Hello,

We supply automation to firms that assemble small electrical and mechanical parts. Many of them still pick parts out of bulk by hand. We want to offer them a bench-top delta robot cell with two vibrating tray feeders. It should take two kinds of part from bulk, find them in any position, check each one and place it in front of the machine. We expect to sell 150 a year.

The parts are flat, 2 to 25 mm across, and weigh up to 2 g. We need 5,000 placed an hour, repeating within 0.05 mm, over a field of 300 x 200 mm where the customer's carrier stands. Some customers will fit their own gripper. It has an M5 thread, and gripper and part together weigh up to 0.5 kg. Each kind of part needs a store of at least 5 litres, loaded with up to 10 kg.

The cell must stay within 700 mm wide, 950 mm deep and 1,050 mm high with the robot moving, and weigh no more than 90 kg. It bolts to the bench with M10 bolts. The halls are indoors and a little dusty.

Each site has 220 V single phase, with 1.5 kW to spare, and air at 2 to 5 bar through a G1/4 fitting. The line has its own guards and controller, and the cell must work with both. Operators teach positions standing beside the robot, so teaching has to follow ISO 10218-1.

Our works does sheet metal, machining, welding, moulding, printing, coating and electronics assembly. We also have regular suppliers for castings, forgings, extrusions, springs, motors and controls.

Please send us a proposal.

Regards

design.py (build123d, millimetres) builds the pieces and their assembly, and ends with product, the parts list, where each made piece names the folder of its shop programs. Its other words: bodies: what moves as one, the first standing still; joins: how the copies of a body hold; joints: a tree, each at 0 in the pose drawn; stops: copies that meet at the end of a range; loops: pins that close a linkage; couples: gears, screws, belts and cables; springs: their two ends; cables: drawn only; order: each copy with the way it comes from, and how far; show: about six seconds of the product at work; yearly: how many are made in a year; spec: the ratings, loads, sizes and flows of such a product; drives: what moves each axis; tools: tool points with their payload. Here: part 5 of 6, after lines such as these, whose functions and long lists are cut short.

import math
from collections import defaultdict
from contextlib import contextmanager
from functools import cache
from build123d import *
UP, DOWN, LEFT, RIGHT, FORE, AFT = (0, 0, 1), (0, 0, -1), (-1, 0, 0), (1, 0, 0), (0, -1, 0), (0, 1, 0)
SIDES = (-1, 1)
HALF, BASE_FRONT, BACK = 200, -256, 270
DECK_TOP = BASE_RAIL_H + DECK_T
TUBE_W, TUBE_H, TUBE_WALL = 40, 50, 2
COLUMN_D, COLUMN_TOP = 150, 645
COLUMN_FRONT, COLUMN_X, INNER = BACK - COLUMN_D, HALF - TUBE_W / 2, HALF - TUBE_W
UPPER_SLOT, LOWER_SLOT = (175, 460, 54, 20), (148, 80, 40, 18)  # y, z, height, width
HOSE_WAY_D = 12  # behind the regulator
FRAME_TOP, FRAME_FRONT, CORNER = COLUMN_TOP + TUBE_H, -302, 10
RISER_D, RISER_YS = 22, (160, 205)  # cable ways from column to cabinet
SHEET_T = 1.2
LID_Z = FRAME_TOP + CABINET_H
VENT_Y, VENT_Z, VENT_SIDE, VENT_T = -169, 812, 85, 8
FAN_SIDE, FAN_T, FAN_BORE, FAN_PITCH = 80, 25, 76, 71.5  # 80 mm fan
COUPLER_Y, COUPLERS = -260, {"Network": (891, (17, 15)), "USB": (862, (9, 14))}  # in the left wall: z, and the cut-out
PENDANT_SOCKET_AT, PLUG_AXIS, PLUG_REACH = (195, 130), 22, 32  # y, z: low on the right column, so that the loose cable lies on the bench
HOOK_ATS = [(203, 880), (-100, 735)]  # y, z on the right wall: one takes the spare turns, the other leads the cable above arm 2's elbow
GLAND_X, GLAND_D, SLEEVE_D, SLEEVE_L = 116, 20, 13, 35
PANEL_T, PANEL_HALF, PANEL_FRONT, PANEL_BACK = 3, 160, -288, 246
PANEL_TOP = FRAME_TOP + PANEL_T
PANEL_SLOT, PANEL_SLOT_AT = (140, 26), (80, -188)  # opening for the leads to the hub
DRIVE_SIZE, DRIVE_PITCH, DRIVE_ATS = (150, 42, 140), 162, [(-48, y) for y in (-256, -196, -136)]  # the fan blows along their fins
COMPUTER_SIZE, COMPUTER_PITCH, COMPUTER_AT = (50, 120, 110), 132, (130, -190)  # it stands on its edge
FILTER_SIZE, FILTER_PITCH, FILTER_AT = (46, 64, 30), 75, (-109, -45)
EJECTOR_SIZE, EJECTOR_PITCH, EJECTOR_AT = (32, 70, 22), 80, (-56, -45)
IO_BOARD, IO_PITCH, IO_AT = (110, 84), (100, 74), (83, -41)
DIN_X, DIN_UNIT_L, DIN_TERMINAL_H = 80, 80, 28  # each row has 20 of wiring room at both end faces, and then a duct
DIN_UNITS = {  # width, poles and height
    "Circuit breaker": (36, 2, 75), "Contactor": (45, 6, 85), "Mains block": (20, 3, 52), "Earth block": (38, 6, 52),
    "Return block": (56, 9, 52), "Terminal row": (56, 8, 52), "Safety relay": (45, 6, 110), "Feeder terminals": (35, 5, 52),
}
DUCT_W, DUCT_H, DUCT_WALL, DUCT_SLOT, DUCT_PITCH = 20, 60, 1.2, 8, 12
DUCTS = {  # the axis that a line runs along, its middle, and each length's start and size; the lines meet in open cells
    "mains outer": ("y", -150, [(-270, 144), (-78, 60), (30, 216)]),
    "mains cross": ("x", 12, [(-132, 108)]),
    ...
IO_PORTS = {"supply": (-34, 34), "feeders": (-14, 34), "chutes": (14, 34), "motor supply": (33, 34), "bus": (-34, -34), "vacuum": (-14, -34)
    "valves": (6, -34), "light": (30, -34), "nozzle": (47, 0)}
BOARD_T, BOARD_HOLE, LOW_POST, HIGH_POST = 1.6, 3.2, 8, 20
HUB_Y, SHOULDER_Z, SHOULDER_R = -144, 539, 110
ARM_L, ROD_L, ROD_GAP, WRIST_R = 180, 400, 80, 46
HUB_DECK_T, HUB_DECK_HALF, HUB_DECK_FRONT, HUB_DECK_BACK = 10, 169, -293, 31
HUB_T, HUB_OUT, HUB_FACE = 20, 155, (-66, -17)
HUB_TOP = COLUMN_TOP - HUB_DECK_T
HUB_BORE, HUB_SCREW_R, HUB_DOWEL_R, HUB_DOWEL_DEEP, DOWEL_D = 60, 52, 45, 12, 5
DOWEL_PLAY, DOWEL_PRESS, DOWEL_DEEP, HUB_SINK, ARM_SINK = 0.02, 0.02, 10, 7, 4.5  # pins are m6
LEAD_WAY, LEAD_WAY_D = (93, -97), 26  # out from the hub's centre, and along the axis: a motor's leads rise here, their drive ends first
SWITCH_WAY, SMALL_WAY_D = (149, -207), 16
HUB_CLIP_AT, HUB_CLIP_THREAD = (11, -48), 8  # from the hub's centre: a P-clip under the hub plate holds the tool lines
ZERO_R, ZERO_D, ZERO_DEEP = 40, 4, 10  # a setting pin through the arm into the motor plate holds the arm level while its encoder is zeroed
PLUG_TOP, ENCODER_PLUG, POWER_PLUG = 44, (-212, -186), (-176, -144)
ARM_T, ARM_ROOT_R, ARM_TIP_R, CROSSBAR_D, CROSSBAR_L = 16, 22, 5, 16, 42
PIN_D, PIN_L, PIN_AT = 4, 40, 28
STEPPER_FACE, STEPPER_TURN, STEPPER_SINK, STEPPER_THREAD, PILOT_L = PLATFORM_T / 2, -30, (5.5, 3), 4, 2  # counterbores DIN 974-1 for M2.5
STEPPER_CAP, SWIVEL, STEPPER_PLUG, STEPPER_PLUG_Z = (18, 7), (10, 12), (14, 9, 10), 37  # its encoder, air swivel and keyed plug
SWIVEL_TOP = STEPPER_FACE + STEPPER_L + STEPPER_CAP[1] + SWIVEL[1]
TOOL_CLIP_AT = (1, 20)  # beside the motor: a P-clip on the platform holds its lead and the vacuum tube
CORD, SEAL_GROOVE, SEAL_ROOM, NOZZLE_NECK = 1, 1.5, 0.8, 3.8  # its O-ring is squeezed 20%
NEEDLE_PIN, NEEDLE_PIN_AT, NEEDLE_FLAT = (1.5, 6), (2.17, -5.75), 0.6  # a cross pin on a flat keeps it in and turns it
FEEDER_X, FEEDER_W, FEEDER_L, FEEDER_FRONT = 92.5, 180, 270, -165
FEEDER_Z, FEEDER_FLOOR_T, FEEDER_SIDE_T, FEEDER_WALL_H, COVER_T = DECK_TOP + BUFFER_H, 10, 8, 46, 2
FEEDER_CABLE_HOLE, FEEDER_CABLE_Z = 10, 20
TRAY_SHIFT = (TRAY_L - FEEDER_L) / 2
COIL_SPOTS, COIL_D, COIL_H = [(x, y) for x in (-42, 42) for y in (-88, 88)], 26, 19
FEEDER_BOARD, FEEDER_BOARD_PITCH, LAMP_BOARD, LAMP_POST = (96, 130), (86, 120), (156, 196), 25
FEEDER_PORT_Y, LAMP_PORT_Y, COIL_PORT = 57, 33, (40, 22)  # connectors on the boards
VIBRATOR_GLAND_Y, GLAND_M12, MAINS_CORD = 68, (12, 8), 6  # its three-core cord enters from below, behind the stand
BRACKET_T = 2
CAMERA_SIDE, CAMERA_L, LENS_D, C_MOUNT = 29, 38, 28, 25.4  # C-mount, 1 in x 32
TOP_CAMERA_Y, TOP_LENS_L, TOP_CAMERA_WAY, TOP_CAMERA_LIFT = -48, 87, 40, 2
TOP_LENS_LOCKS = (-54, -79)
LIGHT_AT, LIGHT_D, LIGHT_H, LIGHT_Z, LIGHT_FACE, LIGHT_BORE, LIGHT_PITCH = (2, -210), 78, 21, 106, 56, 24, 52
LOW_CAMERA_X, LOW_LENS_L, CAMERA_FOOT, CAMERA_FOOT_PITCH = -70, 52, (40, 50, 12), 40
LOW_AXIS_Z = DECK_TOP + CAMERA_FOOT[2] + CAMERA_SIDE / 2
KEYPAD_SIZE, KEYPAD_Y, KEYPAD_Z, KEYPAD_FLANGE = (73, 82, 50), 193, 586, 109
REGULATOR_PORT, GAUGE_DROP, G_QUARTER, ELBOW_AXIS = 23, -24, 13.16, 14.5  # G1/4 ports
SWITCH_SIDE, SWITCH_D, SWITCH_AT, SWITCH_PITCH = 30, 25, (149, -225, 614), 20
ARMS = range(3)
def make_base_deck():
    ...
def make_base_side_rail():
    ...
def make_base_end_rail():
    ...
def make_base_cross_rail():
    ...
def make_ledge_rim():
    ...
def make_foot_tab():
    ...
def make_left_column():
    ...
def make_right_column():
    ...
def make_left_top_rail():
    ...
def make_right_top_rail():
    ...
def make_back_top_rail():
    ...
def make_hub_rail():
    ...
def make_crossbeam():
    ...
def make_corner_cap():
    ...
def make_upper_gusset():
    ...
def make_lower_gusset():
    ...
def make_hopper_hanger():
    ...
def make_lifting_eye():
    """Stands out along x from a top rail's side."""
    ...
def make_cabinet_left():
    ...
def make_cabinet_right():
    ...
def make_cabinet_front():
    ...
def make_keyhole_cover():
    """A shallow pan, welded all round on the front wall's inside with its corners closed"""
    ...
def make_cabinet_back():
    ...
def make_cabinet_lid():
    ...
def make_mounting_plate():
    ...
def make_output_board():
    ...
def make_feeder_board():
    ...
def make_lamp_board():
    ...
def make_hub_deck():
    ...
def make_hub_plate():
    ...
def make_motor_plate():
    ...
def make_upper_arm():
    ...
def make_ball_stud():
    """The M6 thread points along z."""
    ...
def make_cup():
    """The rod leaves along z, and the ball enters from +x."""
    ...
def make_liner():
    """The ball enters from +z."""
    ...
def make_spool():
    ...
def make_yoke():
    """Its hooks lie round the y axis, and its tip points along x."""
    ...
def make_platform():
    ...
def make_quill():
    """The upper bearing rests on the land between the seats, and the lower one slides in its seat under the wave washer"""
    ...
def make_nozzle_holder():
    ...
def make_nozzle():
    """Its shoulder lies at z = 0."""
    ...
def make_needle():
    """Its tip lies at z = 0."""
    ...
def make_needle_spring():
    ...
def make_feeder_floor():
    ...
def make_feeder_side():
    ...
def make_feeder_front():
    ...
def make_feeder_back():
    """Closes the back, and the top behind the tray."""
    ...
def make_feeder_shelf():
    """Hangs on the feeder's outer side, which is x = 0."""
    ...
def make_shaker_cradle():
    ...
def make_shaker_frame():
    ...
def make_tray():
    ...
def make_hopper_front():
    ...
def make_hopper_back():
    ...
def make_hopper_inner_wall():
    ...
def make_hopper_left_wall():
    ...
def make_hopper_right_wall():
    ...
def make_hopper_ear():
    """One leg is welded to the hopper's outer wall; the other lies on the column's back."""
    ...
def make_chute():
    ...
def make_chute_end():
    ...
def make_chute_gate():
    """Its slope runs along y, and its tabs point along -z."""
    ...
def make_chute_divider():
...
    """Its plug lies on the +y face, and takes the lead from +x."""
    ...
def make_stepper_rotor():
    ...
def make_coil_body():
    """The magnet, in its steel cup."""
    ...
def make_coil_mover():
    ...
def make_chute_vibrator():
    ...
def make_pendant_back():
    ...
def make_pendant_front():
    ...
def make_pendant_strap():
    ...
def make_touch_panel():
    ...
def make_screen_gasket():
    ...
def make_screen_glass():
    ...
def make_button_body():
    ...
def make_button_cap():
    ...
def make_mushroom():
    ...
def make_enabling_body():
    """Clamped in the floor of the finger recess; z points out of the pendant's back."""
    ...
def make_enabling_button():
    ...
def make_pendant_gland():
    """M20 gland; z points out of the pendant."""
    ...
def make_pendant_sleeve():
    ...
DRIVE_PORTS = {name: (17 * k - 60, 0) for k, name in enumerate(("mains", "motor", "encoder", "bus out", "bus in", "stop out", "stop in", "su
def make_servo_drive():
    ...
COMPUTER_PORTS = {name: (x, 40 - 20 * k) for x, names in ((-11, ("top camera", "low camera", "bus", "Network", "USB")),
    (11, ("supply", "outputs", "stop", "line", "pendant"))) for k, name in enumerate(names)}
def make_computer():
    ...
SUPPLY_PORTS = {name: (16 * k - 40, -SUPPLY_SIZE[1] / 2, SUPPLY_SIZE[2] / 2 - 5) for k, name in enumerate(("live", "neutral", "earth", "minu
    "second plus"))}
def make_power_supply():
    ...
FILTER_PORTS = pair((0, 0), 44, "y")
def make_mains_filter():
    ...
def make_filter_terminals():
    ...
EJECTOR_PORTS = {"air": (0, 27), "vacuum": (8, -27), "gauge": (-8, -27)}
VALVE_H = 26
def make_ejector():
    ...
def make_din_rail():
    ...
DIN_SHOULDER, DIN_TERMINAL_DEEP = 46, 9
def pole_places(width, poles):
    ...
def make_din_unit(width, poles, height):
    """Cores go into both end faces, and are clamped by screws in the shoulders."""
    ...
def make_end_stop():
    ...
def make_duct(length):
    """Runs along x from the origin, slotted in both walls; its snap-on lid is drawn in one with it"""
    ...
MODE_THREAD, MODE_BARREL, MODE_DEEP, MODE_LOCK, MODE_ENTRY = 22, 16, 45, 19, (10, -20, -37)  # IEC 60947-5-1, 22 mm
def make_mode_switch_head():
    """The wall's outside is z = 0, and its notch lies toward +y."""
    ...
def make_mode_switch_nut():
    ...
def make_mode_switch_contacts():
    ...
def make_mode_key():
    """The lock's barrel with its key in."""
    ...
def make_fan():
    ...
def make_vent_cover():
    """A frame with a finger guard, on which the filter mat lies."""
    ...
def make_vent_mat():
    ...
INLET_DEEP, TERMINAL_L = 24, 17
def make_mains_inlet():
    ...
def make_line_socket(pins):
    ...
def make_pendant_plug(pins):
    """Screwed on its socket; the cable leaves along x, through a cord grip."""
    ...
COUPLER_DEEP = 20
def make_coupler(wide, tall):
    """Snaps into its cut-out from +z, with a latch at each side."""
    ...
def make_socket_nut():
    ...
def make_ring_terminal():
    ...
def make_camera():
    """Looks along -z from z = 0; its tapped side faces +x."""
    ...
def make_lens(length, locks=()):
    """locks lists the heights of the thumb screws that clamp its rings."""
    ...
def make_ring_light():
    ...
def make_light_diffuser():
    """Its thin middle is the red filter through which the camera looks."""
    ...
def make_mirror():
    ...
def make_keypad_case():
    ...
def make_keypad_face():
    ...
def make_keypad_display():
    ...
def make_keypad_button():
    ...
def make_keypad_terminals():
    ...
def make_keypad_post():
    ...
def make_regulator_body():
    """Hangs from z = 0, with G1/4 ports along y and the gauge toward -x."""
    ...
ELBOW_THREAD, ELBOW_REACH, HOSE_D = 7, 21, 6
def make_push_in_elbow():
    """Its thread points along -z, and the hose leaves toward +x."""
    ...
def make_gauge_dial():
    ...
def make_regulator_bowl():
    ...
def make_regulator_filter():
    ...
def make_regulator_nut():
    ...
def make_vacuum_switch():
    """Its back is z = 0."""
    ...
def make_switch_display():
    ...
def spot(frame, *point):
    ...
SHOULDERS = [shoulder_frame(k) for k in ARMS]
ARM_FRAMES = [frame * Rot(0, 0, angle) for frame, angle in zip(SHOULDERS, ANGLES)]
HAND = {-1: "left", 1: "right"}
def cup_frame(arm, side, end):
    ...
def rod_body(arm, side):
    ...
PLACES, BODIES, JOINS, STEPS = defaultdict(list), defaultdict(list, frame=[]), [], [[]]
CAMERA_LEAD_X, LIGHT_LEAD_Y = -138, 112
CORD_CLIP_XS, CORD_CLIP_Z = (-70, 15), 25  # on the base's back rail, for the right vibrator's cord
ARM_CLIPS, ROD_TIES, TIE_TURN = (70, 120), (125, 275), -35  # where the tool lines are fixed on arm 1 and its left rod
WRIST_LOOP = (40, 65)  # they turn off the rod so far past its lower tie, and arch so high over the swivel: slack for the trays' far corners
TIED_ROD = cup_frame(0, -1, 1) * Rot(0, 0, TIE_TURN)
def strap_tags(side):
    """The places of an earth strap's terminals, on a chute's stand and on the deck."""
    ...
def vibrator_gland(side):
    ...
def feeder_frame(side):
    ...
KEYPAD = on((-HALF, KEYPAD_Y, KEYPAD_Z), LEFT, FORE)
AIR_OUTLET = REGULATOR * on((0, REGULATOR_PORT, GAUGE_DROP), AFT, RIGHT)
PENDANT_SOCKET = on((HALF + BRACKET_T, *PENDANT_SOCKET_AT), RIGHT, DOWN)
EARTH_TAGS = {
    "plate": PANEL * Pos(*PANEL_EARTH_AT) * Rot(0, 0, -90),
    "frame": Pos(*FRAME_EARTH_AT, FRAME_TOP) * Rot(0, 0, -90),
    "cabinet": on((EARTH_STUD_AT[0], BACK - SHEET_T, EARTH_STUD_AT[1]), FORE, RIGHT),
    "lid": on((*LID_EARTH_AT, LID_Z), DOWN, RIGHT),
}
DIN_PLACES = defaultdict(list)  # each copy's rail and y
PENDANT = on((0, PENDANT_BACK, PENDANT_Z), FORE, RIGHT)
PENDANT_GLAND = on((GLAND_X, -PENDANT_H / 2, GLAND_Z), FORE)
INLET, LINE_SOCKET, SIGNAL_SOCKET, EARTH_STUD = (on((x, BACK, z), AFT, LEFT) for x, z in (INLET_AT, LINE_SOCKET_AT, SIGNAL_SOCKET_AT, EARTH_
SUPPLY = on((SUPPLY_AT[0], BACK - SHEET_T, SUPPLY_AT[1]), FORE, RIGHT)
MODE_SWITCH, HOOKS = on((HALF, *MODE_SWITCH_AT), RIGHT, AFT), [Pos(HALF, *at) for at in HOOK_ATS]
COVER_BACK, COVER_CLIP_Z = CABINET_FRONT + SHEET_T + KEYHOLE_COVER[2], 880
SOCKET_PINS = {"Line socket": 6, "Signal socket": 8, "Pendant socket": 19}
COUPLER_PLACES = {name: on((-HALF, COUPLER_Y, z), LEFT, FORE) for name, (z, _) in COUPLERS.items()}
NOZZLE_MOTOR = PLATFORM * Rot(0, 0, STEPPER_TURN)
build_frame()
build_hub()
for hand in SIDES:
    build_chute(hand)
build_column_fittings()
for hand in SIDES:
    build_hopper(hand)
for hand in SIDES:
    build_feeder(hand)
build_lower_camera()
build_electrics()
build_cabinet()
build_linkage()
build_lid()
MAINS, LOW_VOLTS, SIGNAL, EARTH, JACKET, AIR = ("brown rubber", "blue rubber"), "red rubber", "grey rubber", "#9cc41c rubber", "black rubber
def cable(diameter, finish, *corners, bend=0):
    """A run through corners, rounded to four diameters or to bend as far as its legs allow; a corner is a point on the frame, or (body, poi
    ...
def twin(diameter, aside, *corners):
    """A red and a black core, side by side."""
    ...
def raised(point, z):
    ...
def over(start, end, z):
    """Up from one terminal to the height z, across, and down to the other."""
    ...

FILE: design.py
# A lead is a duct's name and the corners from a terminal toward that duct. A lane is a place in a duct's section: aside, and above the plate.
CORE_LANES = [(aside, 8 + 3.5 * row) for row in range(6) for aside in (-6.4, -3.2, 0, 3.2, 6.4)]
CABLE_LANES = [(aside, 30 + 5.5 * row) for row in range(5) for aside in (-5.3, 0, 5.3)]
BRANCHES = {"mains inner": "mains cross", "mains cross": "mains outer", "low outer": "low cross", "drives": "low cross", "left wall": "low cross"}
TAKEN = defaultdict(list)


def in_duct(duct, point):
    """How far a point lies along a duct's line, and how far beside its middle."""
    axis, middle, _ = DUCTS[duct]
    along, across = tuple(point)[:2][:: 1 if axis == "x" else -1]
    return along, across - middle


def on_lane(duct, lane, along):
    axis, middle, _ = DUCTS[duct]
    return Vector(*(along, middle + lane[0])[:: 1 if axis == "x" else -1], PANEL_TOP + lane[1])


def slot_near(duct, along):
    """The middle of the nearest slot; in an open cell, the place itself."""
    starts = [start for start, length in DUCTS[duct][2] if start <= along < start + length]
    return along - (along - starts[0]) % DUCT_PITCH + DUCT_PITCH / 2 if starts else along


def onto_lane(lead, lane):
    """Where a lead reaches its lane: from above, or from the side through the nearest slot."""
    along, aside = in_duct(lead[0], lead[1][-1])
    if abs(aside) > DUCT_W / 2:
        along += (slot_near(lead[0], along) - along) * abs(aside - lane[0]) / (abs(aside) - DUCT_W / 2)
    return on_lane(lead[0], lane, along)


def duct_route(start, end):
    def trunk(duct):
        return [duct, *trunk(BRANCHES[duct])] if duct in BRANCHES else [duct]

    there, back = trunk(start), trunk(end)
    meeting = next(duct for duct in there if duct in back)
    return there[: there.index(meeting) + 1] + back[: back.index(meeting)][::-1]


def laid(diameter, finish, start, end, *onward):
    """A run between two leads, in the first lane that is free all the way, and on through further corners. Gives a lead to a spot near its start."""
    ducts, asides = duct_route(start[0], end[0]), [in_duct(duct, corners[-1])[1] for duct, corners in (start, end)]

    def nearness(lane):
        return max([lane[0] * math.copysign(1, aside) for aside in asides if abs(aside) > DUCT_W / 2], default=0)

    if diameter < 3:  # mains cores fill a duct from below and 24 V cores from above, so that they cross clear
        lanes = sorted(CORE_LANES, key=lambda lane: (lane[1] if "mains" in start[0] else -lane[1], nearness(lane)))
    else:  # the far side leaves a cable room to bend
        lanes = sorted(CABLE_LANES, key=nearness)
    for lane in lanes:
        corners = [onto_lane(start, lane), *[on_lane(a, lane, DUCTS[b][1] + lane[0]) for a, b in zip(ducts, ducts[1:])], onto_lane(end, lane)]
        stretches = [(duct, *sorted(in_duct(duct, corner)[0] for corner in ends)) for duct, *ends in zip(ducts, corners, corners[1:])]
        if not any(low < b and a < high for duct, low, high in stretches for a, b in TAKEN[duct, lane]):
            break
    for duct, low, high in stretches:
        TAKEN[duct, lane].append((low, high))
    cable(diameter, finish, *start[1], *corners, *end[1][::-1], *onward, bend=3.2 * diameter)
    return start[0], [corners[0] + (corners[1] - corners[0]).normalized() * 30]


OUTER_END, INNER_END, AT_TERMINALS = 1, -1, PANEL_TOP + DIN_TERMINAL_H


def terminal(piece, pole, end, copy=0):
    """The lead of a pole in one end face of a unit on a rail."""
    side, y = DIN_PLACES[piece][copy]
    y += pole_places(*DIN_UNITS[piece][:2])[pole]
    duct = f"{'mains' if side < 0 else 'low'} {'outer' if end == OUTER_END else 'inner'}"
    return duct, [(side * (DIN_X + end * (DIN_UNIT_L / 2 + out)), y, AT_TERMINALS) for out in (1 - DIN_TERMINAL_DEEP, 3)]


def across(lead):
    """Takes a lead of the mains row straight through two slots of its inner duct, to the 24 V duct behind."""
    duct, corners = lead
    return "low inner", [*corners, (DUCTS[duct][1] - DUCT_W / 2 - 2, slot_near(duct, corners[-1][1]), AT_TERMINALS)]


def ways(piece, users, copy=0):
    """Gives each user a way of its own on a bridged block, the outer end first."""
    return dict(zip(users, [terminal(piece, pole, end, copy) for end in (OUTER_END, INNER_END) for pole in range(DIN_UNITS[piece][1])]))


def arched(start, height, duct, at):
    """A lead from a terminal that looks up: at that height above the plate to a spot, and down there beside a duct or into an open cell."""
    z, beside = PANEL_TOP + height, abs(in_duct(duct, at)[1]) > DUCT_W / 2
    return duct, [start, raised(start, z), (*at, z), *[(*at, AT_TERMINALS)] * beside]


def port(at, place, height):
    return Vector(at[0] + place[0], at[1] + place[1], PANEL_TOP + height)


def drive_port(k, name):
    return port(DRIVE_ATS[k], DRIVE_PORTS[name], DRIVE_SIZE[2] + 1)


def computer_port(name):
    return port(COMPUTER_AT, COMPUTER_PORTS[name], COMPUTER_SIZE[2] + 1)


def ejector_port(name):
    return port(EJECTOR_AT, EJECTOR_PORTS[name], EJECTOR_SIZE[2] + 1)


def computer_lead(name, duct, aside=0):
    """Back to the open cell behind the computer; the further a port, the higher its arch."""
    start, stagger = computer_port(name) + (aside, 0, 0), (40 - COMPUTER_PORTS[name][1]) * 0.3
    return arched(start, 130 + stagger, duct, (DUCTS["low outer"][1], DUCTS["low cross"][1] + (stagger - 15) * (duct == "low outer")))


def board_lead(name, duct, height, aside=0):
    start = port(IO_AT, IO_PORTS[name], LOW_POST + BOARD_T + 1) + (aside, 0, 0)
    return duct, [start, raised(start, PANEL_TOP + height)]


def supply_lead(name, duct):
    return duct, [spot(SUPPLY * Pos(*SUPPLY_PORTS[name]), 0, -out, 0) for out in (1, 20)]


def wall_lead(place, ahead):
    """From the back of a socket in the rear wall."""
    start = spot(place, 0, 0, -12)
    return "low outer", [start, start - (0, ahead, 0), raised(start - (0, ahead, 0), AT_TERMINALS + 12)]


def riser(side, number, shift, duct):
    """The lead to a cable way in a top rail."""
    return duct, [(side * COLUMN_X + shift[0], RISER_YS[number] + shift[1], FRAME_TOP + 8 if duct == "left wall" else AT_TERMINALS + 12)]


def lug(place):
    return [spot(place, 0, -TERMINAL_L - out, 2.2) for out in (0, 12)]


OVER_DRIVES = 160  # above the plate
LIVE, NEUTRAL = (ways("Mains block", ("feed", "keypad", *ARMS), copy) for copy in (0, 1))
EARTHS = ways("Earth block", (*ARMS, "keypad", "inlet", "cabinet", "supply", "0 V", "frame", "plate", "lid"))
RETURNS = ways("Return block", (*ARMS, "fan", "computer", "supply", "motor supply", "left", "right", "unit", "relay", "earth", "coil 2", "coil 1"))
MAINS_GAP = -DIN_X - DIN_UNIT_L / 2 - 7  # between the outer mains duct and what it feeds


def wire_mains():
    filter_out, filter_in = (port(FILTER_AT, place, FILTER_SIZE[2] + 10) for place in FILTER_PORTS)
    cell = (DUCTS["mains outer"][1], DUCTS["low cross"][1] + 12)
    for pole, (side, colour, outlets, name) in enumerate(zip(SIDES, MAINS, (LIVE, NEUTRAL), ("live", "neutral"))):
        tag, (_, (breaker, _)), aside = spot(INLET, -side * 9, 10, -INLET_DEEP), terminal("Circuit breaker", pole, OUTER_END), Vector(side * 6, 0, 0)
        drop = (MAINS_GAP - 4, breaker[1])
        cable(2.4, colour, tag, (tag.X, drop[1], tag.Z), (*drop, tag.Z - 70), (*drop, AT_TERMINALS), breaker)
        laid(2.4, colour, terminal("Circuit breaker", pole, INNER_END), arched(filter_in + aside, 54, "mains cross", (filter_in.X + aside.X, filter_in.Y + 17)))
        laid(2.4, colour, arched(filter_out + aside, 68 + 4 * pole, "mains outer", cell), terminal("Contactor", 3 + pole, OUTER_END))
        laid(2.4, colour, arched(filter_out + aside - (0, 3, 0), 68 + 4 * pole, "mains outer", (cell[0], cell[1] - 4)), supply_lead(name, "mains inner"))
        laid(2.4, colour, terminal("Contactor", 1 + pole, OUTER_END), terminal("Contactor", 3 + pole, OUTER_END, 1))
        laid(2.4, colour, terminal("Contactor", 1 + pole, OUTER_END, 1), outlets["feed"])
    for k in ARMS:
        for core, (colour, outlets) in enumerate(zip((*MAINS, EARTH), (LIVE, NEUTRAL, EARTHS))):
            plug = drive_port(k, "mains") + (0, 4 * core - 4, 0)
            laid(2.4, colour, outlets[k], arched(plug, OVER_DRIVES, "mains outer", (MAINS_GAP, plug.Y)))
    tag, y = spot(INLET, 0, -14, -INLET_DEEP), DIN_PLACES["Circuit breaker"][0][1]
    laid(2.4, EARTH, ("mains outer", [tag, (tag.X, y, tag.Z), (MAINS_GAP, y, tag.Z - 40), (MAINS_GAP, y, AT_TERMINALS)]), EARTHS["inlet"])
    laid(2.4, EARTH, EARTHS["supply"], supply_lead("earth", "mains inner"))
    laid(2.4, EARTH, across(EARTHS["0 V"]), RETURNS["earth"])
    for name, duct in (("frame", "mains inner"), ("plate", "mains inner"), ("cabinet", "mains outer")):
        laid(2.4, EARTH, EARTHS[name], (duct, lug(EARTH_TAGS[name])))
    lid, x, z = lug(EARTH_TAGS["lid"]), DUCTS["mains inner"][1], LID_Z - 45  # long enough to lay the lid aside
    laid(2.4, EARTH, EARTHS["lid"], ("mains inner", [*lid, raised(lid[1], z), (x, lid[1].Y, z), (x, DUCTS["mains cross"][1] + 6, z)]))
    for side in SIDES:
        (stand, high), (deck, low) = (lug(place) for place in strap_tags(side))
        cable(2.4, EARTH, stand, high, (low.X + 4 * side, high.Y, high.Z), low, deck)


def wire_low_volts():
    laid(3, JACKET, supply_lead("minus", "low inner"), RETURNS["unit"])
    laid(3, LOW_VOLTS, supply_lead("plus", "low inner"), terminal("Terminal row", 7, INNER_END))
    switched = [supply_lead("second plus", "low inner"), *[across(terminal("Contactor", pole, INNER_END, copy)) for copy in (0, 1) for pole in (5, 4)],
        terminal("Feeder terminals", 0, INNER_END)]
    for start, end in zip(switched[::2], switched[1::2]):
        laid(3, LOW_VOLTS, start, end)
    laid(2, LOW_VOLTS, terminal("Terminal row", 3, INNER_END), terminal("Safety relay", 4, INNER_END))
    laid(2, JACKET, RETURNS["relay"], terminal("Safety relay", 5, INNER_END))
    fuses = {**ways("Terminal row", (*ARMS, "fan", "computer", "supply")), "motor supply": terminal("Feeder terminals", 2, OUTER_END)}
    fan = Vector(-HALF + SHEET_T + FAN_T / 2, VENT_Y + FAN_SIDE / 2, VENT_Z + 25)
    for outlets, colour, aside in ((fuses, LOW_VOLTS, -1.25), (RETURNS, JACKET, 1.25)):
        for k in ARMS:
            plug = drive_port(k, "supply") + (0, aside, 0)
            laid(2, colour, outlets[k], arched(plug, OVER_DRIVES - 4, "drives", (DUCTS["drives"][1] - DUCT_W, plug.Y)))
        laid(2, colour, outlets["computer"], computer_lead("supply", "low outer", aside))
        for name, height in (("supply", 62), ("motor supply", 26)):
            laid(2, colour, outlets[name], board_lead(name, "low outer", height - aside, aside))
        laid(1.6, colour, outlets["fan"], ("low cross", [fan + (aside, 0, 0), (fan.X + aside, DUCTS["low cross"][1], fan.Z)]))


def wire_stop_circuit():
    for copy in (0, 1):
        coil, back, mirror = (across(terminal("Contactor", pole, INNER_END, copy)) for pole in (3, 2, 1 - copy))
        laid(1.6, LOW_VOLTS, terminal("Safety relay", 3 - copy, INNER_END), coil)
        laid(1.6, JACKET, back, RETURNS[f"coil {copy + 1}"])
        laid(1.6, SIGNAL, terminal("Safety relay", 1 - copy, INNER_END), mirror)
    laid(1.6, SIGNAL, *[across(terminal("Contactor", copy, INNER_END, copy)) for copy in (0, 1)])
    relay = ways("Safety relay", ("drives", "computer", "key", "pendant", "guards"))
    # the stop line, the speed line and both channels of safe torque off
    laid(4, SIGNAL, relay["drives"], arched(drive_port(2, "stop in"), OVER_DRIVES, "low cross", (DUCTS["drives"][1] - 15, DUCTS["low cross"][1])))
    for k in (2, 1):
        cable(4, SIGNAL, *over(drive_port(k, "stop out"), drive_port(k - 1, "stop in"), PANEL_TOP + OVER_DRIVES))
    laid(4, SIGNAL, relay["guards"], wall_lead(LINE_SOCKET, 30))
    laid(4, SIGNAL, relay["key"], ("low outer", [spot(MODE_SWITCH * Pos(*MODE_ENTRY), 0, -out, 0) for out in (-3, 30)]))
    laid(3, SIGNAL, relay["computer"], computer_lead("stop", "low outer"))
    for size, finish, start, aside in ((4, SIGNAL, relay["pendant"], -2.5), (5, JACKET, computer_lead("pendant", "low outer"), 2.5)):
        way, socket = riser(1, 1, (0, aside), "low outer"), spot(PENDANT_SOCKET, 0, aside, -12)
        laid(size, finish, start, way, raised(way[1][0], COLUMN_TOP - 30), socket + (-20, 0, 90), socket + (-20, 0, 0), socket)


def wire_signals():
    chain = [computer_port("bus"), *[drive_port(k, name) for k in ARMS for name in ("bus in", "bus out")]]
    for start, end, lift in zip(chain[::2], chain[1::2], (6, 0, 0)):
        cable(4, "green rubber", *over(start, end, PANEL_TOP + OVER_DRIVES + lift))
    for (name, place), side in zip(COUPLER_PLACES.items(), SIDES[::-1]):
        start, end, y, z = computer_port(name), spot(place, 0, 0, -COUPLER_DEEP), COVER_BACK + CLIP_PAD + 2, COVER_CLIP_Z + 2 * side
        cable(4, SIGNAL, start, raised(start, z), (start.X + 4, y, z), (-start.X, y, z), end + (36, 0, 0), end)
    laid(4, SIGNAL, computer_lead("line", "low outer"), wall_lead(SIGNAL_SOCKET, 42))
    laid(4, SIGNAL, computer_lead("outputs", "low cross"), board_lead("bus", "low cross", 40))
    valves = port(EJECTOR_AT, (0, 0), EJECTOR_SIZE[2] + VALVE_H)
    laid(3, SIGNAL, board_lead("valves", "low cross", 40), arched(valves, 64, "low cross", (valves.X - 22, valves.Y - 12)))
    laid(4, SIGNAL, terminal("Feeder terminals", 3, OUTER_END), board_lead("feeders", "low outer", 48))
    camera = Vector(0, TOP_CAMERA_Y - 5, COLUMN_TOP + TOP_CAMERA_LIFT + CAMERA_L - 4)
    laid(5, JACKET, computer_lead("top camera", "low cross"), ("low cross", [camera, raised(camera, AT_TERMINALS + 12)]))


def wire_pendant():
    """Round the cabinet's right corner, through the front hook, in three turns over the rear one, and down to the plug."""
    sleeve, plug = spot(PENDANT * PENDANT_GLAND, 0, 0, 23 + SLEEVE_L), spot(PENDANT_SOCKET, PLUG_REACH - 10, 0, PLUG_AXIS)
    (top, low), (front, back) = (z + BRACKET_T + 3 for _, z in HOOK_ATS), (HOOK_ATS[0][0] + s * 55 for s in SIDES)
    turns = [(HALF + 6.5 + 7 * k, y, z) for k in range(4) for y, z in ((front, low), (front, top), (back, top), (back, low))][:-1]
    cable(6, JACKET, ("pendant", sleeve + (0, 0, 55)), ("pendant", sleeve - (0, 0, 40)), (HALF + 12, sleeve.Y, sleeve.Z - 40),
        (HALF + 9, HOOK_ATS[1][0] - 40, low), *turns, (plug.X, back, plug.Z - 45), plug - (0, 0, 45), plug, bend=40)


BETWEEN, SLOT_X = COLUMN_TOP + TUBE_H / 2, PANEL_SLOT_AT[0]  # in the room between hub deck and mounting plate


def wire_motors():
    ceiling, (out, along) = SHOULDER_Z - BETWEEN, (LEAD_WAY[0] - SHOULDER_R, LEAD_WAY[1])
    power = [(out + 4, ceiling, along - 2), (out + 4, -PLUG_TOP - 34, along - 2), (0, 8 - PLUG_TOP, POWER_PLUG[1] + 30), (0, 8 - PLUG_TOP, POWER_PLUG[1] - 4)]
    encoder = [(out - 4, ceiling, along + 2), (out - 4, -PLUG_TOP - 26, along + 2), (-34, 7 - PLUG_TOP, along - 24),
        (-34, 7 - PLUG_TOP, sum(ENCODER_PLUG) / 2), (-9, 7 - PLUG_TOP, sum(ENCODER_PLUG) / 2)]
    for k in ARMS:
        for size, name, aside, lift, ends in ((6, "motor", 6, 30, power), (5, "encoder", 13, 18, encoder)):
            start = drive_port(k, name)
            past_camera = [(-CAMERA_SIDE - aside, TOP_CAMERA_Y - CAMERA_SIDE, BETWEEN)] * (k == 2)
            cable(size, JACKET, *over(start, (SLOT_X, start.Y + aside, BETWEEN), PANEL_TOP + OVER_DRIVES + lift), *past_camera,
                *[spot(SHOULDERS[k], *p) for p in ends])


def through_slot(y):
    """The lead from the drives' duct to the mounting plate's slot."""
    return "drives", [(SLOT_X, y, AT_TERMINALS + 12)]


def past_camera(name, at):
    """A tube from the ejector, down through the opening beside the upper camera."""
    return over(ejector_port(name), (*at, BETWEEN + 10), PANEL_TOP + 62)


def wire_vacuum_switch():
    switch, (x, y), lane = Vector(SWITCH_AT) + (0, 0, 4), SWITCH_WAY, PANEL_SLOT_AT[1] + 32
    laid(3, JACKET, board_lead("vacuum", "drives", 40), through_slot(lane), (SLOT_X, lane, BETWEEN + 10), (x + 3, y, BETWEEN + 10), (x + 3, y, switch.Z),
        switch + (2, -4, 0))
    cable(4, AIR, *past_camera("gauge", (-25, TOP_CAMERA_Y - 12)), (-25, HUB_Y - 70, BETWEEN + 10), (x - 3, y, BETWEEN + 10), (x - 3, y, switch.Z),
        switch + (-2, -4, 0))


def tool_line(shift, at, *ends):
    """Down the hub's bore, through the P-clip under it, along arm 1 and its left rod, and through the platform's P-clip; each joint has its loop."""
    x, clip_z, beside = HUB_CLIP_AT[0] + shift, HUB_TOP - HUB_T - P_CLIP_AXIS, ARM_T / 2 + CLIP_PAD + 2
    on_hub = [(x, HUB_Y + 3, BETWEEN), (x, HUB_Y + 3, clip_z), (x, HUB_Y + HUB_CLIP_AT[1] - 26, clip_z), spot(ARM_FRAMES[0], -40, shift, beside)]
    on_arm = [(ZERO_R + 14, shift, beside), (ARM_CLIPS[1] + 25, shift, beside), (ARM_L - 4, -24, beside + shift), (ARM_L + 26, -6, beside + shift)]
    on_rod = [spot(cup_frame(0, -1, 1), ROD_GAP / 2 + beside + shift, 26, PIN_AT + 12),
        *[spot(TIED_ROD, *at, z) for z in (ROD_TIES[0] - 22, ROD_TIES[1] + WRIST_LOOP[0])]]
    y, z, crown = TOOL_CLIP_AT[1] - shift, STEPPER_FACE + P_CLIP_AXIS, SWIVEL_TOP + WRIST_LOOP[1] - 2 * shift
    on_platform = [(-20, -14, crown), (-20, y, crown - 20), (-20, y, z), (20, y, z), *ends]
    return [*on_hub, *[("arm 1", spot(ARM_FRAMES[0], *p)) for p in on_arm], *[(rod_body(0, -1), p) for p in on_rod],
        *[("platform", spot(NOZZLE_MOTOR, *p)) for p in on_platform]]


def wire_tool():
    tube_y, lead_y, arch, lane = TOOL_CLIP_AT[1] + 2, TOOL_CLIP_AT[1] - 2, SWIVEL_TOP + 16, PANEL_SLOT_AT[1] + 20
    cable(4, AIR, *past_camera("vacuum", (-19, TOP_CAMERA_Y - 23)),
        *tool_line(-2, TOOL_LINE_SPOTS[0], (20, tube_y, arch), (0, 0, arch), (0, 0, SWIVEL_TOP - 8)))
    laid(4, JACKET, board_lead("nozzle", "low cross", 44), through_slot(lane), (SLOT_X, lane, BETWEEN),
        *tool_line(2, TOOL_LINE_SPOTS[1], (20, lead_y, STEPPER_PLUG_Z), (2, lead_y, STEPPER_PLUG_Z)))


def down_the_column(diameter, finish, start, way, *onward):
    """In the ducts to a top rail's cable way, and on inside the column."""
    return laid(diameter, finish, start, way, raised(way[1][0], COLUMN_TOP - 20), *onward)

def wire_feeders():
    (slot_y, slot_z, *_), behind = LOWER_SLOT, LIGHT_LEAD_Y + 14
    for pole, (side, duct) in enumerate(zip(SIDES, ("left wall", "low outer"))):
        feeder, x, z = feeder_frame(side), side * (COLUMN_X - 4), slot_z + 12
        board = spot(feeder, 0, TRAY_SHIFT + FEEDER_PORT_Y, FEEDER_CABLE_Z)
        sheath = down_the_column(5, JACKET, terminal("Feeder terminals", pole, OUTER_END), riser(side, 0, (4, -3), duct), (x, slot_y, z + 60), (x, slot_y, z),
            (side * (INNER - 20), slot_y, z), (side * (INNER - 36), behind, board.Z + 4), (board.X, behind, board.Z), board + (0, 30, 0), board - (0, 0, 6))
        laid(2.4, JACKET, RETURNS[HAND[side]], sheath)
        lamp, lead = spot(feeder, 0, TRAY_SHIFT - LAMP_PORT_Y, LOW_POST + LAMP_POST + BOARD_T), spot(feeder, 0, TRAY_SHIFT - FEEDER_PORT_Y,
            LOW_POST + BOARD_T + 3)
        twin(1.4, RIGHT, *over(lead, lamp, lead.Z + 10))
        for x, y in COIL_SPOTS:
            high = LOW_POST + BOARD_T + 3
            run = [(*COIL_PORT, high), (abs(x) - 6, 34, high), (abs(x) - 6, abs(y) - 20, high), (abs(x) - 5, abs(y) - COIL_D / 2 + 1, high)]
            twin(1.4, RIGHT, *[spot(feeder, math.copysign(u, x), TRAY_SHIFT + math.copysign(v, y), z) for u, v, z in run])


def wire_optics():
    (slot_y, slot_z, *_), floor, beside, far = LOWER_SLOT, DECK_TOP + CLIP_PAD + 2.5, INNER - 7, COLUMN_X + 13
    camera = Vector(LOW_CAMERA_X - CAMERA_L + 4, LIGHT_AT[1], LOW_AXIS_Z + 5)
    down_the_column(5, JACKET, computer_lead("low camera", "low cross"), riser(-1, 0, (-4, -3), "left wall"), (-far, slot_y, slot_z + 60),
        (-far, slot_y, slot_z - 12), (-beside + 4, slot_y, slot_z - 12), (-beside, LIGHT_LEAD_Y + 6, floor + 6), (CAMERA_LEAD_X, LIGHT_LEAD_Y - 20, floor),
        (CAMERA_LEAD_X, FEEDER_FRONT - 10, floor), (CAMERA_LEAD_X, camera.Y, camera.Z), camera)
    lamp = Vector(LIGHT_AT[0], LIGHT_AT[1] + LIGHT_D / 2 - 7, LIGHT_Z)
    down_the_column(3, JACKET, board_lead("light", "low cross", 40), riser(1, 0, (0, 4), "low outer"), (far, slot_y, slot_z + 60), (far, slot_y, slot_z - 12),
        (beside, slot_y, slot_z - 12), (beside, LIGHT_LEAD_Y, floor), (lamp.X, LIGHT_LEAD_Y, floor), raised(lamp, floor), lamp)


def wire_left_column():
    (slot_y, slot_z, *_), (upper_y, upper_z, *_), x = LOWER_SLOT, UPPER_SLOT, -COLUMN_X - 6
    outlet, cell = spot(AIR_OUTLET, ELBOW_REACH - 15, 0, ELBOW_AXIS), (DUCTS["left wall"][1], DUCTS["low cross"][1] + 4)
    down_the_column(HOSE_D, AIR, arched(ejector_port("air"), 95, "left wall", cell), riser(-1, 1, (3, 4), "left wall"), (6 - COLUMN_X, outlet.Y, outlet.Z + 60),
        (6 - COLUMN_X, outlet.Y, outlet.Z), outlet)
    run, mains, *cords = [spot(KEYPAD, along, -KEYPAD_SIZE[1] / 2 - 8, 34) for along in (-14, -6, 2, 10)]
    to_run, to_mains = ([(-COLUMN_X, upper_y + 20, upper_z + 90), (-COLUMN_X, upper_y, upper_z + rise), (end.X, upper_y, upper_z + rise), end - (0, 0, 22), end]
        for end, rise in ((run, -14), (mains, 16)))
    down_the_column(4, SIGNAL, board_lead("chutes", "low outer", 40), riser(-1, 1, (-4, 3), "left wall"), *to_run)
    sheath = down_the_column(5, JACKET, LIVE["keypad"], riser(-1, 1, (-4, -3), "mains outer"), *to_mains)
    laid(2.4, MAINS[1], NEUTRAL["keypad"], sheath)
    laid(2.4, EARTH, EARTHS["keypad"], sheath)
    for side, start in zip(SIDES, cords):  # back along the left stand, and from below into each vibrator's gland
        gland, y, z, lane = vibrator_gland(side).position, slot_y + 3.2 * side, upper_z + 1 + 4 * side, 21.5 - INNER - 3.5 * side
        low = CORD_CLIP_Z if side > 0 else slot_z - 40
        clipped = [(at, BACK + CLIP_PAD + MAINS_CORD / 2, low) for at in (CORD_CLIP_XS[0] - 15, CORD_CLIP_XS[1] + 15)] * (side > 0)
        cable(MAINS_CORD, JACKET, start, start - (0, 0, 25), (start.X, upper_y, z), (x, upper_y, z), (x, y, slot_z + 120), (x, y, slot_z), (lane, y, slot_z),
            (lane, gland.Y + 2, slot_z), (lane, gland.Y + 2, low), *clipped, raised(gland, low), gland + (0, 0, GLAND_M12[1] + 4), bend=3.2 * MAINS_CORD)


wire_mains()
wire_low_volts()
wire_feeders()
wire_stop_circuit()
wire_signals()
wire_pendant()
wire_motors()
wire_vacuum_switch()
wire_tool()
wire_optics()
wire_left_column()

if __name__ == "__main__":
    assembly = Compound(children=[
        *[place * make_base_deck() for place in PLACES["Base deck"]],  # Base deck
        *[place * make_base_side_rail() for place in PLACES["Base side rail"]],  # Base side rail
        *[place * make_base_end_rail() for place in PLACES["Base end rail"]],  # Base end rail
        *[place * make_base_cross_rail() for place in PLACES["Base cross rail"]],  # Base cross rail
        *[place * make_ledge_rim() for place in PLACES["Ledge rim"]],  # Ledge rim
        *[place * make_foot_tab() for place in PLACES["Foot tab"]],  # Foot tab
        *[place * make_left_column() for place in PLACES["Left column"]],  # Left column
        *[place * make_right_column() for place in PLACES["Right column"]],  # Right column
        *[place * make_crossbeam() for place in PLACES["Crossbeam"]],  # Crossbeam
        *[place * make_hopper_hanger() for place in PLACES["Hopper hanger"]],  # Hopper hanger
        *[place * make_left_top_rail() for place in PLACES["Left top rail"]],  # Left top rail
        *[place * make_right_top_rail() for place in PLACES["Right top rail"]],  # Right top rail
        *[place * make_back_top_rail() for place in PLACES["Back top rail"]],  # Back top rail
        *[place * make_hub_rail() for place in PLACES["Hub rail"]],  # Hub rail
        *[place * make_corner_cap() for place in PLACES["Corner cap"]],  # Corner cap
        *[place * make_upper_gusset() for place in PLACES["Upper gusset"]],  # Upper gusset
        *[place * make_lower_gusset() for place in PLACES["Lower gusset"]],  # Lower gusset
        *[place * make_rivet_nut(4) for place in PLACES["Rivet nut M4"]],  # Rivet nut M4
        *[place * make_bush(RISER_D, TUBE_H) for place in PLACES["Long cable bush"]],  # Long cable bush
        *[place * make_slot_grommet(*LOWER_SLOT[2:]) for place in PLACES["Lower slot grommet"]],  # Lower slot grommet
        *[place * make_rivet_nut(6) for place in PLACES["Rivet nut M6"]],  # Rivet nut M6
        *[place * make_slot_grommet(*UPPER_SLOT[2:]) for place in PLACES["Upper slot grommet"]],  # Upper slot grommet
        *[place * make_bush(HOSE_WAY_D, TUBE_WALL) for place in PLACES["Small cable bush"]],  # Small cable bush
        *[place * make_cable_clip() for place in PLACES["Cable clip"]],  # Cable clip
        *[place * make_p_clip() for place in PLACES["P-clip"]],  # P-clip
        *[place * make_hub_plate() for place in PLACES["Hub plate"]],  # Hub plate
        *[place * make_motor_plate() for place in PLACES["Motor plate"]],  # Motor plate
        *[place * make_dowel(DOWEL_D, 2 * DOWEL_DEEP) for place in PLACES["Dowel 5x20"]],  # Dowel 5x20
        *[place * make_diamond_pin() for place in PLACES["Diamond pin"]],  # Diamond pin
        *[place * make_gearbox_case() for place in PLACES["Gearbox case"]],  # Gearbox case
        *[place * make_gearbox_adapter() for place in PLACES["Gearbox adapter"]],  # Gearbox adapter
        *[place * make_gearbox_seal() for place in PLACES["Gearbox seal"]],  # Gearbox seal
        *[place * make_ball_bearing(*CARRIER_BEARING) for place in PLACES["Gearbox bearing"]],  # Gearbox bearing
        *[place * make_gearbox_carrier() for place in PLACES["Gearbox carrier"]],  # Gearbox carrier
        *[place * make_gearbox_first_stage() for place in PLACES["Gearbox first stage"]],  # Gearbox first stage
        *[place * make_gearbox_sun() for place in PLACES["Gearbox sun"]],  # Gearbox sun
        *[place * make_servo_housing() for place in PLACES["Servo housing"]],  # Servo housing
        *[place * make_servo_cap() for place in PLACES["Servo cap"]],  # Servo cap
        *[place * make_servo_stator() for place in PLACES["Servo stator"]],  # Servo stator
        *[place * make_ball_bearing(*FRONT_BEARING) for place in PLACES["Servo front bearing"]],  # Servo front bearing
        *[place * make_ball_bearing(*BACK_BEARING) for place in PLACES["Servo back bearing"]],  # Servo back bearing
        *[place * make_servo_brake() for place in PLACES["Servo brake"]],  # Servo brake
        *[place * make_servo_encoder() for place in PLACES["Servo encoder"]],  # Servo encoder
        *[place * make_servo_rotor() for place in PLACES["Servo rotor"]],  # Servo rotor
        *[place * make_upper_arm() for place in PLACES["Upper arm"]],  # Upper arm
        *[place * make_ball_stud() for place in PLACES["Ball stud"]],  # Ball stud
        *[place * make_hub_deck() for place in PLACES["Hub deck"]],  # Hub deck
        *[place * make_bush(LEAD_WAY_D, HUB_DECK_T) for place in PLACES["Large cable bush"]],  # Large cable bush
        *[place * make_bush(SMALL_WAY_D, HUB_DECK_T) for place in PLACES["Medium cable bush"]],  # Medium cable bush
        *[place * make_camera() for place in PLACES["Upper camera"]],  # Upper camera
        *[place * make_lens(TOP_LENS_L, TOP_LENS_LOCKS) for place in PLACES["Upper lens"]],  # Upper lens
        *[place * make_camera_bracket() for place in PLACES["Camera bracket"]],  # Camera bracket
        *[place * make_switch_bracket() for place in PLACES["Switch bracket"]],  # Switch bracket
        *[place * make_vacuum_switch() for place in PLACES["Vacuum switch"]],  # Vacuum switch
        *[place * make_switch_display() for place in PLACES["Vacuum switch display"]],  # Vacuum switch display
        *[place * make_chute_stand() for place in PLACES["Chute stand"]],  # Chute stand
        *[place * make_clinch_nut() for place in PLACES["Hardened clinch nut"]],  # Hardened clinch nut
        *[place * make_chute_buffer() for place in PLACES["Chute buffer"]],  # Chute buffer
        *[place * make_chute_vibrator() for place in PLACES["Chute vibrator"]],  # Chute vibrator
        *[place * make_cable_gland() for place in PLACES["Cable gland"]],  # Cable gland
        *[place * make_chute() for place in PLACES["Chute"]],  # Chute
        *[place * make_chute_plate() for place in PLACES["Chute plate"]],  # Chute plate
        *[place * make_chute_end() for place in PLACES["Chute end"]],  # Chute end
        *[place * make_chute_divider() for place in PLACES["Chute divider"]],  # Chute divider
        *[place * make_chute_gate() for place in PLACES["Chute gate"]],  # Chute gate
        *[place * make_lifting_eye() for place in PLACES["Lifting eye"]],  # Lifting eye
        *[place * make_socket_plate() for place in PLACES["Socket plate"]],  # Socket plate
        *[place * make_keypad_case() for place in PLACES["Keypad case"]],  # Keypad case
        *[place * make_keypad_face() for place in PLACES["Keypad face"]],  # Keypad face
        *[place * make_keypad_display() for place in PLACES["Keypad display"]],  # Keypad display
        *[place * make_keypad_button() for place in PLACES["Keypad button"]],  # Keypad button
        *[place * make_keypad_terminals() for place in PLACES["Keypad terminals"]],  # Keypad terminals
        *[place * make_keypad_post() for place in PLACES["Keypad post"]],  # Keypad post
        *[place * make_regulator_bracket() for place in PLACES["Regulator bracket"]],  # Regulator bracket
        *[place * make_regulator_body() for place in PLACES["Regulator body"]],  # Regulator body
        *[place * make_regulator_bowl() for place in PLACES["Regulator bowl"]],  # Regulator bowl
        *[place * make_regulator_filter() for place in PLACES["Regulator filter"]],  # Regulator filter
        *[place * make_gauge_dial() for place in PLACES["Gauge dial"]],  # Gauge dial
        *[place * make_push_in_elbow() for place in PLACES["Push-in elbow"]],  # Push-in elbow
        *[place * make_regulator_nut() for place in PLACES["Regulator nut"]],  # Regulator nut
        *[place * make_hopper_front() for place in PLACES["Hopper front"]],  # Hopper front
        *[place * make_hopper_inner_wall() for place in PLACES["Hopper inner wall"]],  # Hopper inner wall
        *[place * make_hopper_left_wall() for place in PLACES["Hopper left wall"]],  # Hopper left wall
        *[place * make_hopper_back() for place in PLACES["Hopper back"]],  # Hopper back
        *[place * make_hopper_ear() for place in PLACES["Hopper ear"]],  # Hopper ear
        *[place * make_hopper_right_wall() for place in PLACES["Hopper right wall"]],  # Hopper right wall
        *[place * make_feeder_floor() for place in PLACES["Feeder floor"]],  # Feeder floor
        *[place * make_rubber_buffer() for place in PLACES["Rubber buffer"]],  # Rubber buffer
        *[place * make_toothed_washer(6) for place in PLACES["Toothed washer M6"]],  # Toothed washer M6
        *[place * make_feeder_side() for place in PLACES["Feeder side"]],  # Feeder side
        *[place * make_coil_body() for place in PLACES["Voice coil"]],  # Voice coil
        *[place * make_coil_mover() for place in PLACES["Voice coil mover"]],  # Voice coil mover
        *[place * make_mount_plate() for place in PLACES["Mount plate"]],  # Mount plate
        *[place * make_mount_rubber() for place in PLACES["Mount rubber"]],  # Mount rubber
        *[place * make_standoff(LOW_POST) for place in PLACES["Short standoff"]],  # Short standoff
        *[place * make_feeder_board() for place in PLACES["Feeder board"]],  # Feeder board
        *[place * make_standoff(LAMP_POST) for place in PLACES["Lamp standoff"]],  # Lamp standoff
        *[place * make_shaker_cradle() for place in PLACES["Shaker cradle"]],  # Shaker cradle
        *[place * make_standoff(HIGH_POST) for place in PLACES["Long standoff"]],  # Long standoff
        *[place * make_lamp_board() for place in PLACES["Lamp board"]],  # Lamp board
        *[place * make_shaker_frame() for place in PLACES["Shaker frame"]],  # Shaker frame
        *[place * make_tray() for place in PLACES["Tray"]],  # Tray
        *[place * make_feeder_front() for place in PLACES["Feeder front"]],  # Feeder front
        *[place * make_feeder_back() for place in PLACES["Feeder back"]],  # Feeder back
        *[place * make_bush(FEEDER_CABLE_HOLE, COVER_T, 5) for place in PLACES["Cord grip"]],  # Cord grip
        *[place * make_feeder_shelf() for place in PLACES["Feeder shelf"]],  # Feeder shelf
        *[place * make_thumb_knob() for place in PLACES["Thumb knob"]],  # Thumb knob
        *[place * make_light_post() for place in PLACES["Light post"]],  # Light post
        *[place * make_light_foot() for place in PLACES["Light foot"]],  # Light foot
        *[place * make_ring_light() for place in PLACES["Ring light"]],  # Ring light
        *[place * make_light_diffuser() for place in PLACES["Ring light diffuser"]],  # Ring light diffuser
        *[place * make_mirror_carrier() for place in PLACES["Mirror carrier"]],  # Mirror carrier
        *[place * make_mirror() for place in PLACES["Mirror"]],  # Mirror
        *[place * make_camera_foot() for place in PLACES["Camera foot"]],  # Camera foot
        *[place * make_camera() for place in PLACES["Lower camera"]],  # Lower camera
        *[place * make_lens(LOW_LENS_L) for place in PLACES["Lower lens"]],  # Lower lens
        *[place * make_mounting_plate() for place in PLACES["Mounting plate"]],  # Mounting plate
        *[place * make_clinch_nut() for place in PLACES["Clinch nut"]],  # Clinch nut
        *[place * make_power_supply() for place in PLACES["Power supply"]],  # Power supply
        *[place * make_slot_grommet(*PANEL_SLOT, PANEL_T) for place in PLACES["Plate grommet"]],  # Plate grommet
        *[place * make_din_rail() for place in PLACES["DIN rail"]],  # DIN rail
        *[place * make_end_stop() for place in PLACES["End stop"]],  # End stop
        *[place * make_duct(60) for place in PLACES["Duct 60"]],  # Duct 60
        *[place * make_duct(108) for place in PLACES["Duct 108"]],  # Duct 108
        *[place * make_duct(144) for place in PLACES["Duct 144"]],  # Duct 144
        *[place * make_duct(216) for place in PLACES["Duct 216"]],  # Duct 216
        *[place * make_din_unit(*DIN_UNITS["Circuit breaker"]) for place in PLACES["Circuit breaker"]],  # Circuit breaker
        *[place * make_din_unit(*DIN_UNITS["Contactor"]) for place in PLACES["Contactor"]],  # Contactor
        *[place * make_din_unit(*DIN_UNITS["Mains block"]) for place in PLACES["Mains block"]],  # Mains block
        *[place * make_din_unit(*DIN_UNITS["Earth block"]) for place in PLACES["Earth block"]],  # Earth block
        *[place * make_din_unit(*DIN_UNITS["Safety relay"]) for place in PLACES["Safety relay"]],  # Safety relay
        *[place * make_din_unit(*DIN_UNITS["Terminal row"]) for place in PLACES["Terminal row"]],  # Terminal row
        *[place * make_din_unit(*DIN_UNITS["Feeder terminals"]) for place in PLACES["Feeder terminals"]],  # Feeder terminals
        *[place * make_din_unit(*DIN_UNITS["Return block"]) for place in PLACES["Return block"]],  # Return block
        *[place * make_servo_drive() for place in PLACES["Servo drive"]],  # Servo drive
        *[place * make_computer() for place in PLACES["Computer"]],  # Computer
        *[place * make_ejector() for place in PLACES["Vacuum ejector"]],  # Vacuum ejector
        *[place * make_mains_filter() for place in PLACES["Mains filter"]],  # Mains filter
        *[place * make_filter_terminals() for place in PLACES["Filter terminals"]],  # Filter terminals
        *[place * make_nut(3) for place in PLACES["Nut M3"]],  # Nut M3
        *[place * make_output_board() for place in PLACES["Output board"]],  # Output board
        *[place * make_ring_terminal() for place in PLACES["Earth terminal"]],  # Earth terminal
        *[place * make_toothed_washer(4) for place in PLACES["Toothed washer M4"]],  # Toothed washer M4
        *[place * make_cabinet_back() for place in PLACES["Cabinet back"]],  # Cabinet back
        *[place * make_cabinet_left() for place in PLACES["Cabinet left"]],  # Cabinet left
        *[place * make_cabinet_right() for place in PLACES["Cabinet right"]],  # Cabinet right
        *[place * make_cabinet_front() for place in PLACES["Cabinet front"]],  # Cabinet front
        *[place * make_keyhole_cover() for place in PLACES["Keyhole cover"]],  # Keyhole cover
        *[place * make_mains_inlet() for place in PLACES["Mains inlet"]],  # Mains inlet
        *[place * make_line_socket(SOCKET_PINS["Line socket"]) for place in PLACES["Line socket"]],  # Line socket
        *[place * make_line_socket(SOCKET_PINS["Signal socket"]) for place in PLACES["Signal socket"]],  # Signal socket
        *[place * make_line_socket(SOCKET_PINS["Pendant socket"]) for place in PLACES["Pendant socket"]],  # Pendant socket
        *[place * make_socket_nut() for place in PLACES["Socket nut"]],  # Socket nut
        *[place * make_mode_switch_head() for place in PLACES["Mode switch head"]],  # Mode switch head
        *[place * make_mode_switch_nut() for place in PLACES["Mode switch nut"]],  # Mode switch nut
        *[place * make_mode_switch_contacts() for place in PLACES["Mode switch contacts"]],  # Mode switch contacts
        *[place * make_mode_key() for place in PLACES["Mode key"]],  # Mode key
        *[place * make_coupler(*COUPLERS["Network"][1]) for place in PLACES["Network coupler"]],  # Network coupler
        *[place * make_coupler(*COUPLERS["USB"][1]) for place in PLACES["USB coupler"]],  # USB coupler
        *[place * make_cable_hook() for place in PLACES["Cable hook"]],  # Cable hook
        *[place * make_nut(4) for place in PLACES["Nut M4"]],  # Nut M4
        *[place * make_vent_cover() for place in PLACES["Vent cover"]],  # Vent cover
        *[place * make_vent_mat() for place in PLACES["Vent mat"]],  # Vent mat
        *[place * make_fan() for place in PLACES["Fan"]],  # Fan
        *[place * make_pendant_back() for place in PLACES["Pendant back"]],  # Pendant back
        *[place * make_pendant_front() for place in PLACES["Pendant front"]],  # Pendant front
        *[place * make_pendant_strap() for place in PLACES["Pendant strap"]],  # Pendant strap
        *[place * make_touch_panel() for place in PLACES["Touch panel"]],  # Touch panel
        *[place * make_screen_gasket() for place in PLACES["Screen gasket"]],  # Screen gasket
        *[place * make_screen_glass() for place in PLACES["Screen glass"]],  # Screen glass
        *[place * make_pendant_gland() for place in PLACES["Pendant gland"]],  # Pendant gland
        *[place * make_pendant_sleeve() for place in PLACES["Pendant sleeve"]],  # Pendant sleeve
        *[place * make_button_body() for place in PLACES["Button body"]],  # Button body
        *[place * make_mushroom() for place in PLACES["Emergency stop"]],  # Emergency stop
        *[place * make_button_cap() for place in PLACES["Reset button"]],  # Reset button
        *[place * make_button_cap() for place in PLACES["Stop button"]],  # Stop button
        *[place * make_button_cap() for place in PLACES["Start button"]],  # Start button
        *[place * make_enabling_body() for place in PLACES["Enabling switch"]],  # Enabling switch
        *[place * make_enabling_button() for place in PLACES["Enabling button"]],  # Enabling button
        *[place * make_keyhole_stud() for place in PLACES["Keyhole stud"]],  # Keyhole stud
        *[place * make_pendant_plug(SOCKET_PINS["Pendant socket"]) for place in PLACES["Pendant plug"]],  # Pendant plug
        *[place * make_platform() for place in PLACES["Platform"]],  # Platform
        *[place * make_spindle_outer_ring() for place in PLACES["Spindle outer ring"]],  # Spindle outer ring
        *[place * make_spindle_inner_ring() for place in PLACES["Spindle inner ring"]],  # Spindle inner ring
        *[place * make_snap_ring() for place in PLACES["Snap ring"]],  # Snap ring
        *[place * make_wave_washer() for place in PLACES["Wave washer"]],  # Wave washer
        *[place * make_quill() for place in PLACES["Quill"]],  # Quill
        *[place * make_coupling_hub() for place in PLACES["Coupling hub"]],  # Coupling hub
        *[place * make_coupling_disc() for place in PLACES["Coupling disc"]],  # Coupling disc
        *[place * make_stepper_case() for place in PLACES["Nozzle motor"]],  # Nozzle motor
        *[place * make_stepper_rotor() for place in PLACES["Nozzle motor shaft"]],  # Nozzle motor shaft
        *[place * make_nozzle_holder() for place in PLACES["Nozzle holder"]],  # Nozzle holder
        *[place * make_air_link() for place in PLACES["Air link"]],  # Air link
        *[place * make_nozzle() for place in PLACES["Nozzle"]],  # Nozzle
        *[place * make_o_ring(NOZZLE_NECK) for place in PLACES["Nozzle seal"]],  # Nozzle seal
        *[place * make_needle() for place in PLACES["Needle"]],  # Needle
        *[place * make_needle_spring() for place in PLACES["Needle spring"]],  # Needle spring
        *[place * make_spring_pin(*NEEDLE_PIN) for place in PLACES["Needle pin"]],  # Needle pin
        *[place * make_carbon_rod() for place in PLACES["Carbon rod"]],  # Carbon rod
        *[place * make_cup() for place in PLACES["Cup"]],  # Cup
        *[place * make_liner() for place in PLACES["Liner"]],  # Liner
        *[place * make_dowel(PIN_D, PIN_L) for place in PLACES["Tie pin"]],  # Tie pin
        *[place * make_spool() for place in PLACES["Spool"]],  # Spool
        *[place * make_tie_bush() for place in PLACES["Tie bush"]],  # Tie bush
        *[place * make_yoke() for place in PLACES["Yoke"]],  # Yoke
        *[place * make_tie_spring() for place in PLACES["Tie spring"]],  # Tie spring
        *[place * make_cable_tie() for place in PLACES["Cable tie"]],  # Cable tie
        *[place * make_cabinet_lid() for place in PLACES["Cabinet lid"]],  # Cabinet lid
        *[place * make_clinch_stud() for place in PLACES["Clinch stud"]],  # Clinch stud
        *[place * make_screw("Button", 3, 6) for place in PLACES["Button screw M3x6"]],  # Button screw M3x6
        *[place * make_screw("Button", 3, 8) for place in PLACES["Button screw M3x8"]],  # Button screw M3x8
        *[place * make_screw("Button", 3, 30) for place in PLACES["Button screw M3x30"]],  # Button screw M3x30
        *[place * make_screw("Button", 4, 6) for place in PLACES["Button screw M4x6"]],  # Button screw M4x6
        *[place * make_screw("Button", 4, 8) for place in PLACES["Button screw M4x8"]],  # Button screw M4x8
        *[place * make_screw("Button", 4, 12) for place in PLACES["Button screw M4x12"]],  # Button screw M4x12
        *[place * make_screw("Button", 4, 16) for place in PLACES["Button screw M4x16"]],  # Button screw M4x16

        *[place * make_screw("Cap", 2.5, 14) for place in PLACES["Cap screw M2.5x14"]],  # Cap screw M2.5x14
        *[place * make_screw("Cap", 3, 12) for place in PLACES["Cap screw M3x12"]],  # Cap screw M3x12
        *[place * make_screw("Cap", 3, 16) for place in PLACES["Cap screw M3x16"]],  # Cap screw M3x16
        *[place * make_screw("Cap", 3, 35) for place in PLACES["Cap screw M3x35"]],  # Cap screw M3x35
        *[place * make_screw("Cap", 4, 6) for place in PLACES["Cap screw M4x6"]],  # Cap screw M4x6
        *[place * make_screw("Cap", 4, 10) for place in PLACES["Cap screw M4x10"]],  # Cap screw M4x10
        *[place * make_screw("Cap", 4, 12) for place in PLACES["Cap screw M4x12"]],  # Cap screw M4x12
        *[place * make_screw("Cap", 4, 14) for place in PLACES["Cap screw M4x14"]],  # Cap screw M4x14
        *[place * make_screw("Cap", 4, 20) for place in PLACES["Cap screw M4x20"]],  # Cap screw M4x20
        *[place * make_screw("Cap", 5, 10) for place in PLACES["Cap screw M5x10"]],  # Cap screw M5x10
        *[place * make_screw("Cap", 5, 20) for place in PLACES["Cap screw M5x20"]],  # Cap screw M5x20
        *[place * make_screw("Cap", 6, 8) for place in PLACES["Cap screw M6x8"]],  # Cap screw M6x8
        *[place * make_screw("Cap", 6, 10) for place in PLACES["Cap screw M6x10"]],  # Cap screw M6x10
        *[place * make_screw("Cap", 6, 16) for place in PLACES["Cap screw M6x16"]],  # Cap screw M6x16
        *[place * make_screw("Cap", 6, 25) for place in PLACES["Cap screw M6x25"]],  # Cap screw M6x25
        *[place * make_screw("Countersunk", 3, 8) for place in PLACES["Countersunk screw M3x8"]],  # Countersunk screw M3x8
        *[place * make_screw("Countersunk", 4, 8) for place in PLACES["Countersunk screw M4x8"]],  # Countersunk screw M4x8
        *[place * make_screw("Countersunk", 4, 16) for place in PLACES["Countersunk screw M4x16"]],  # Countersunk screw M4x16
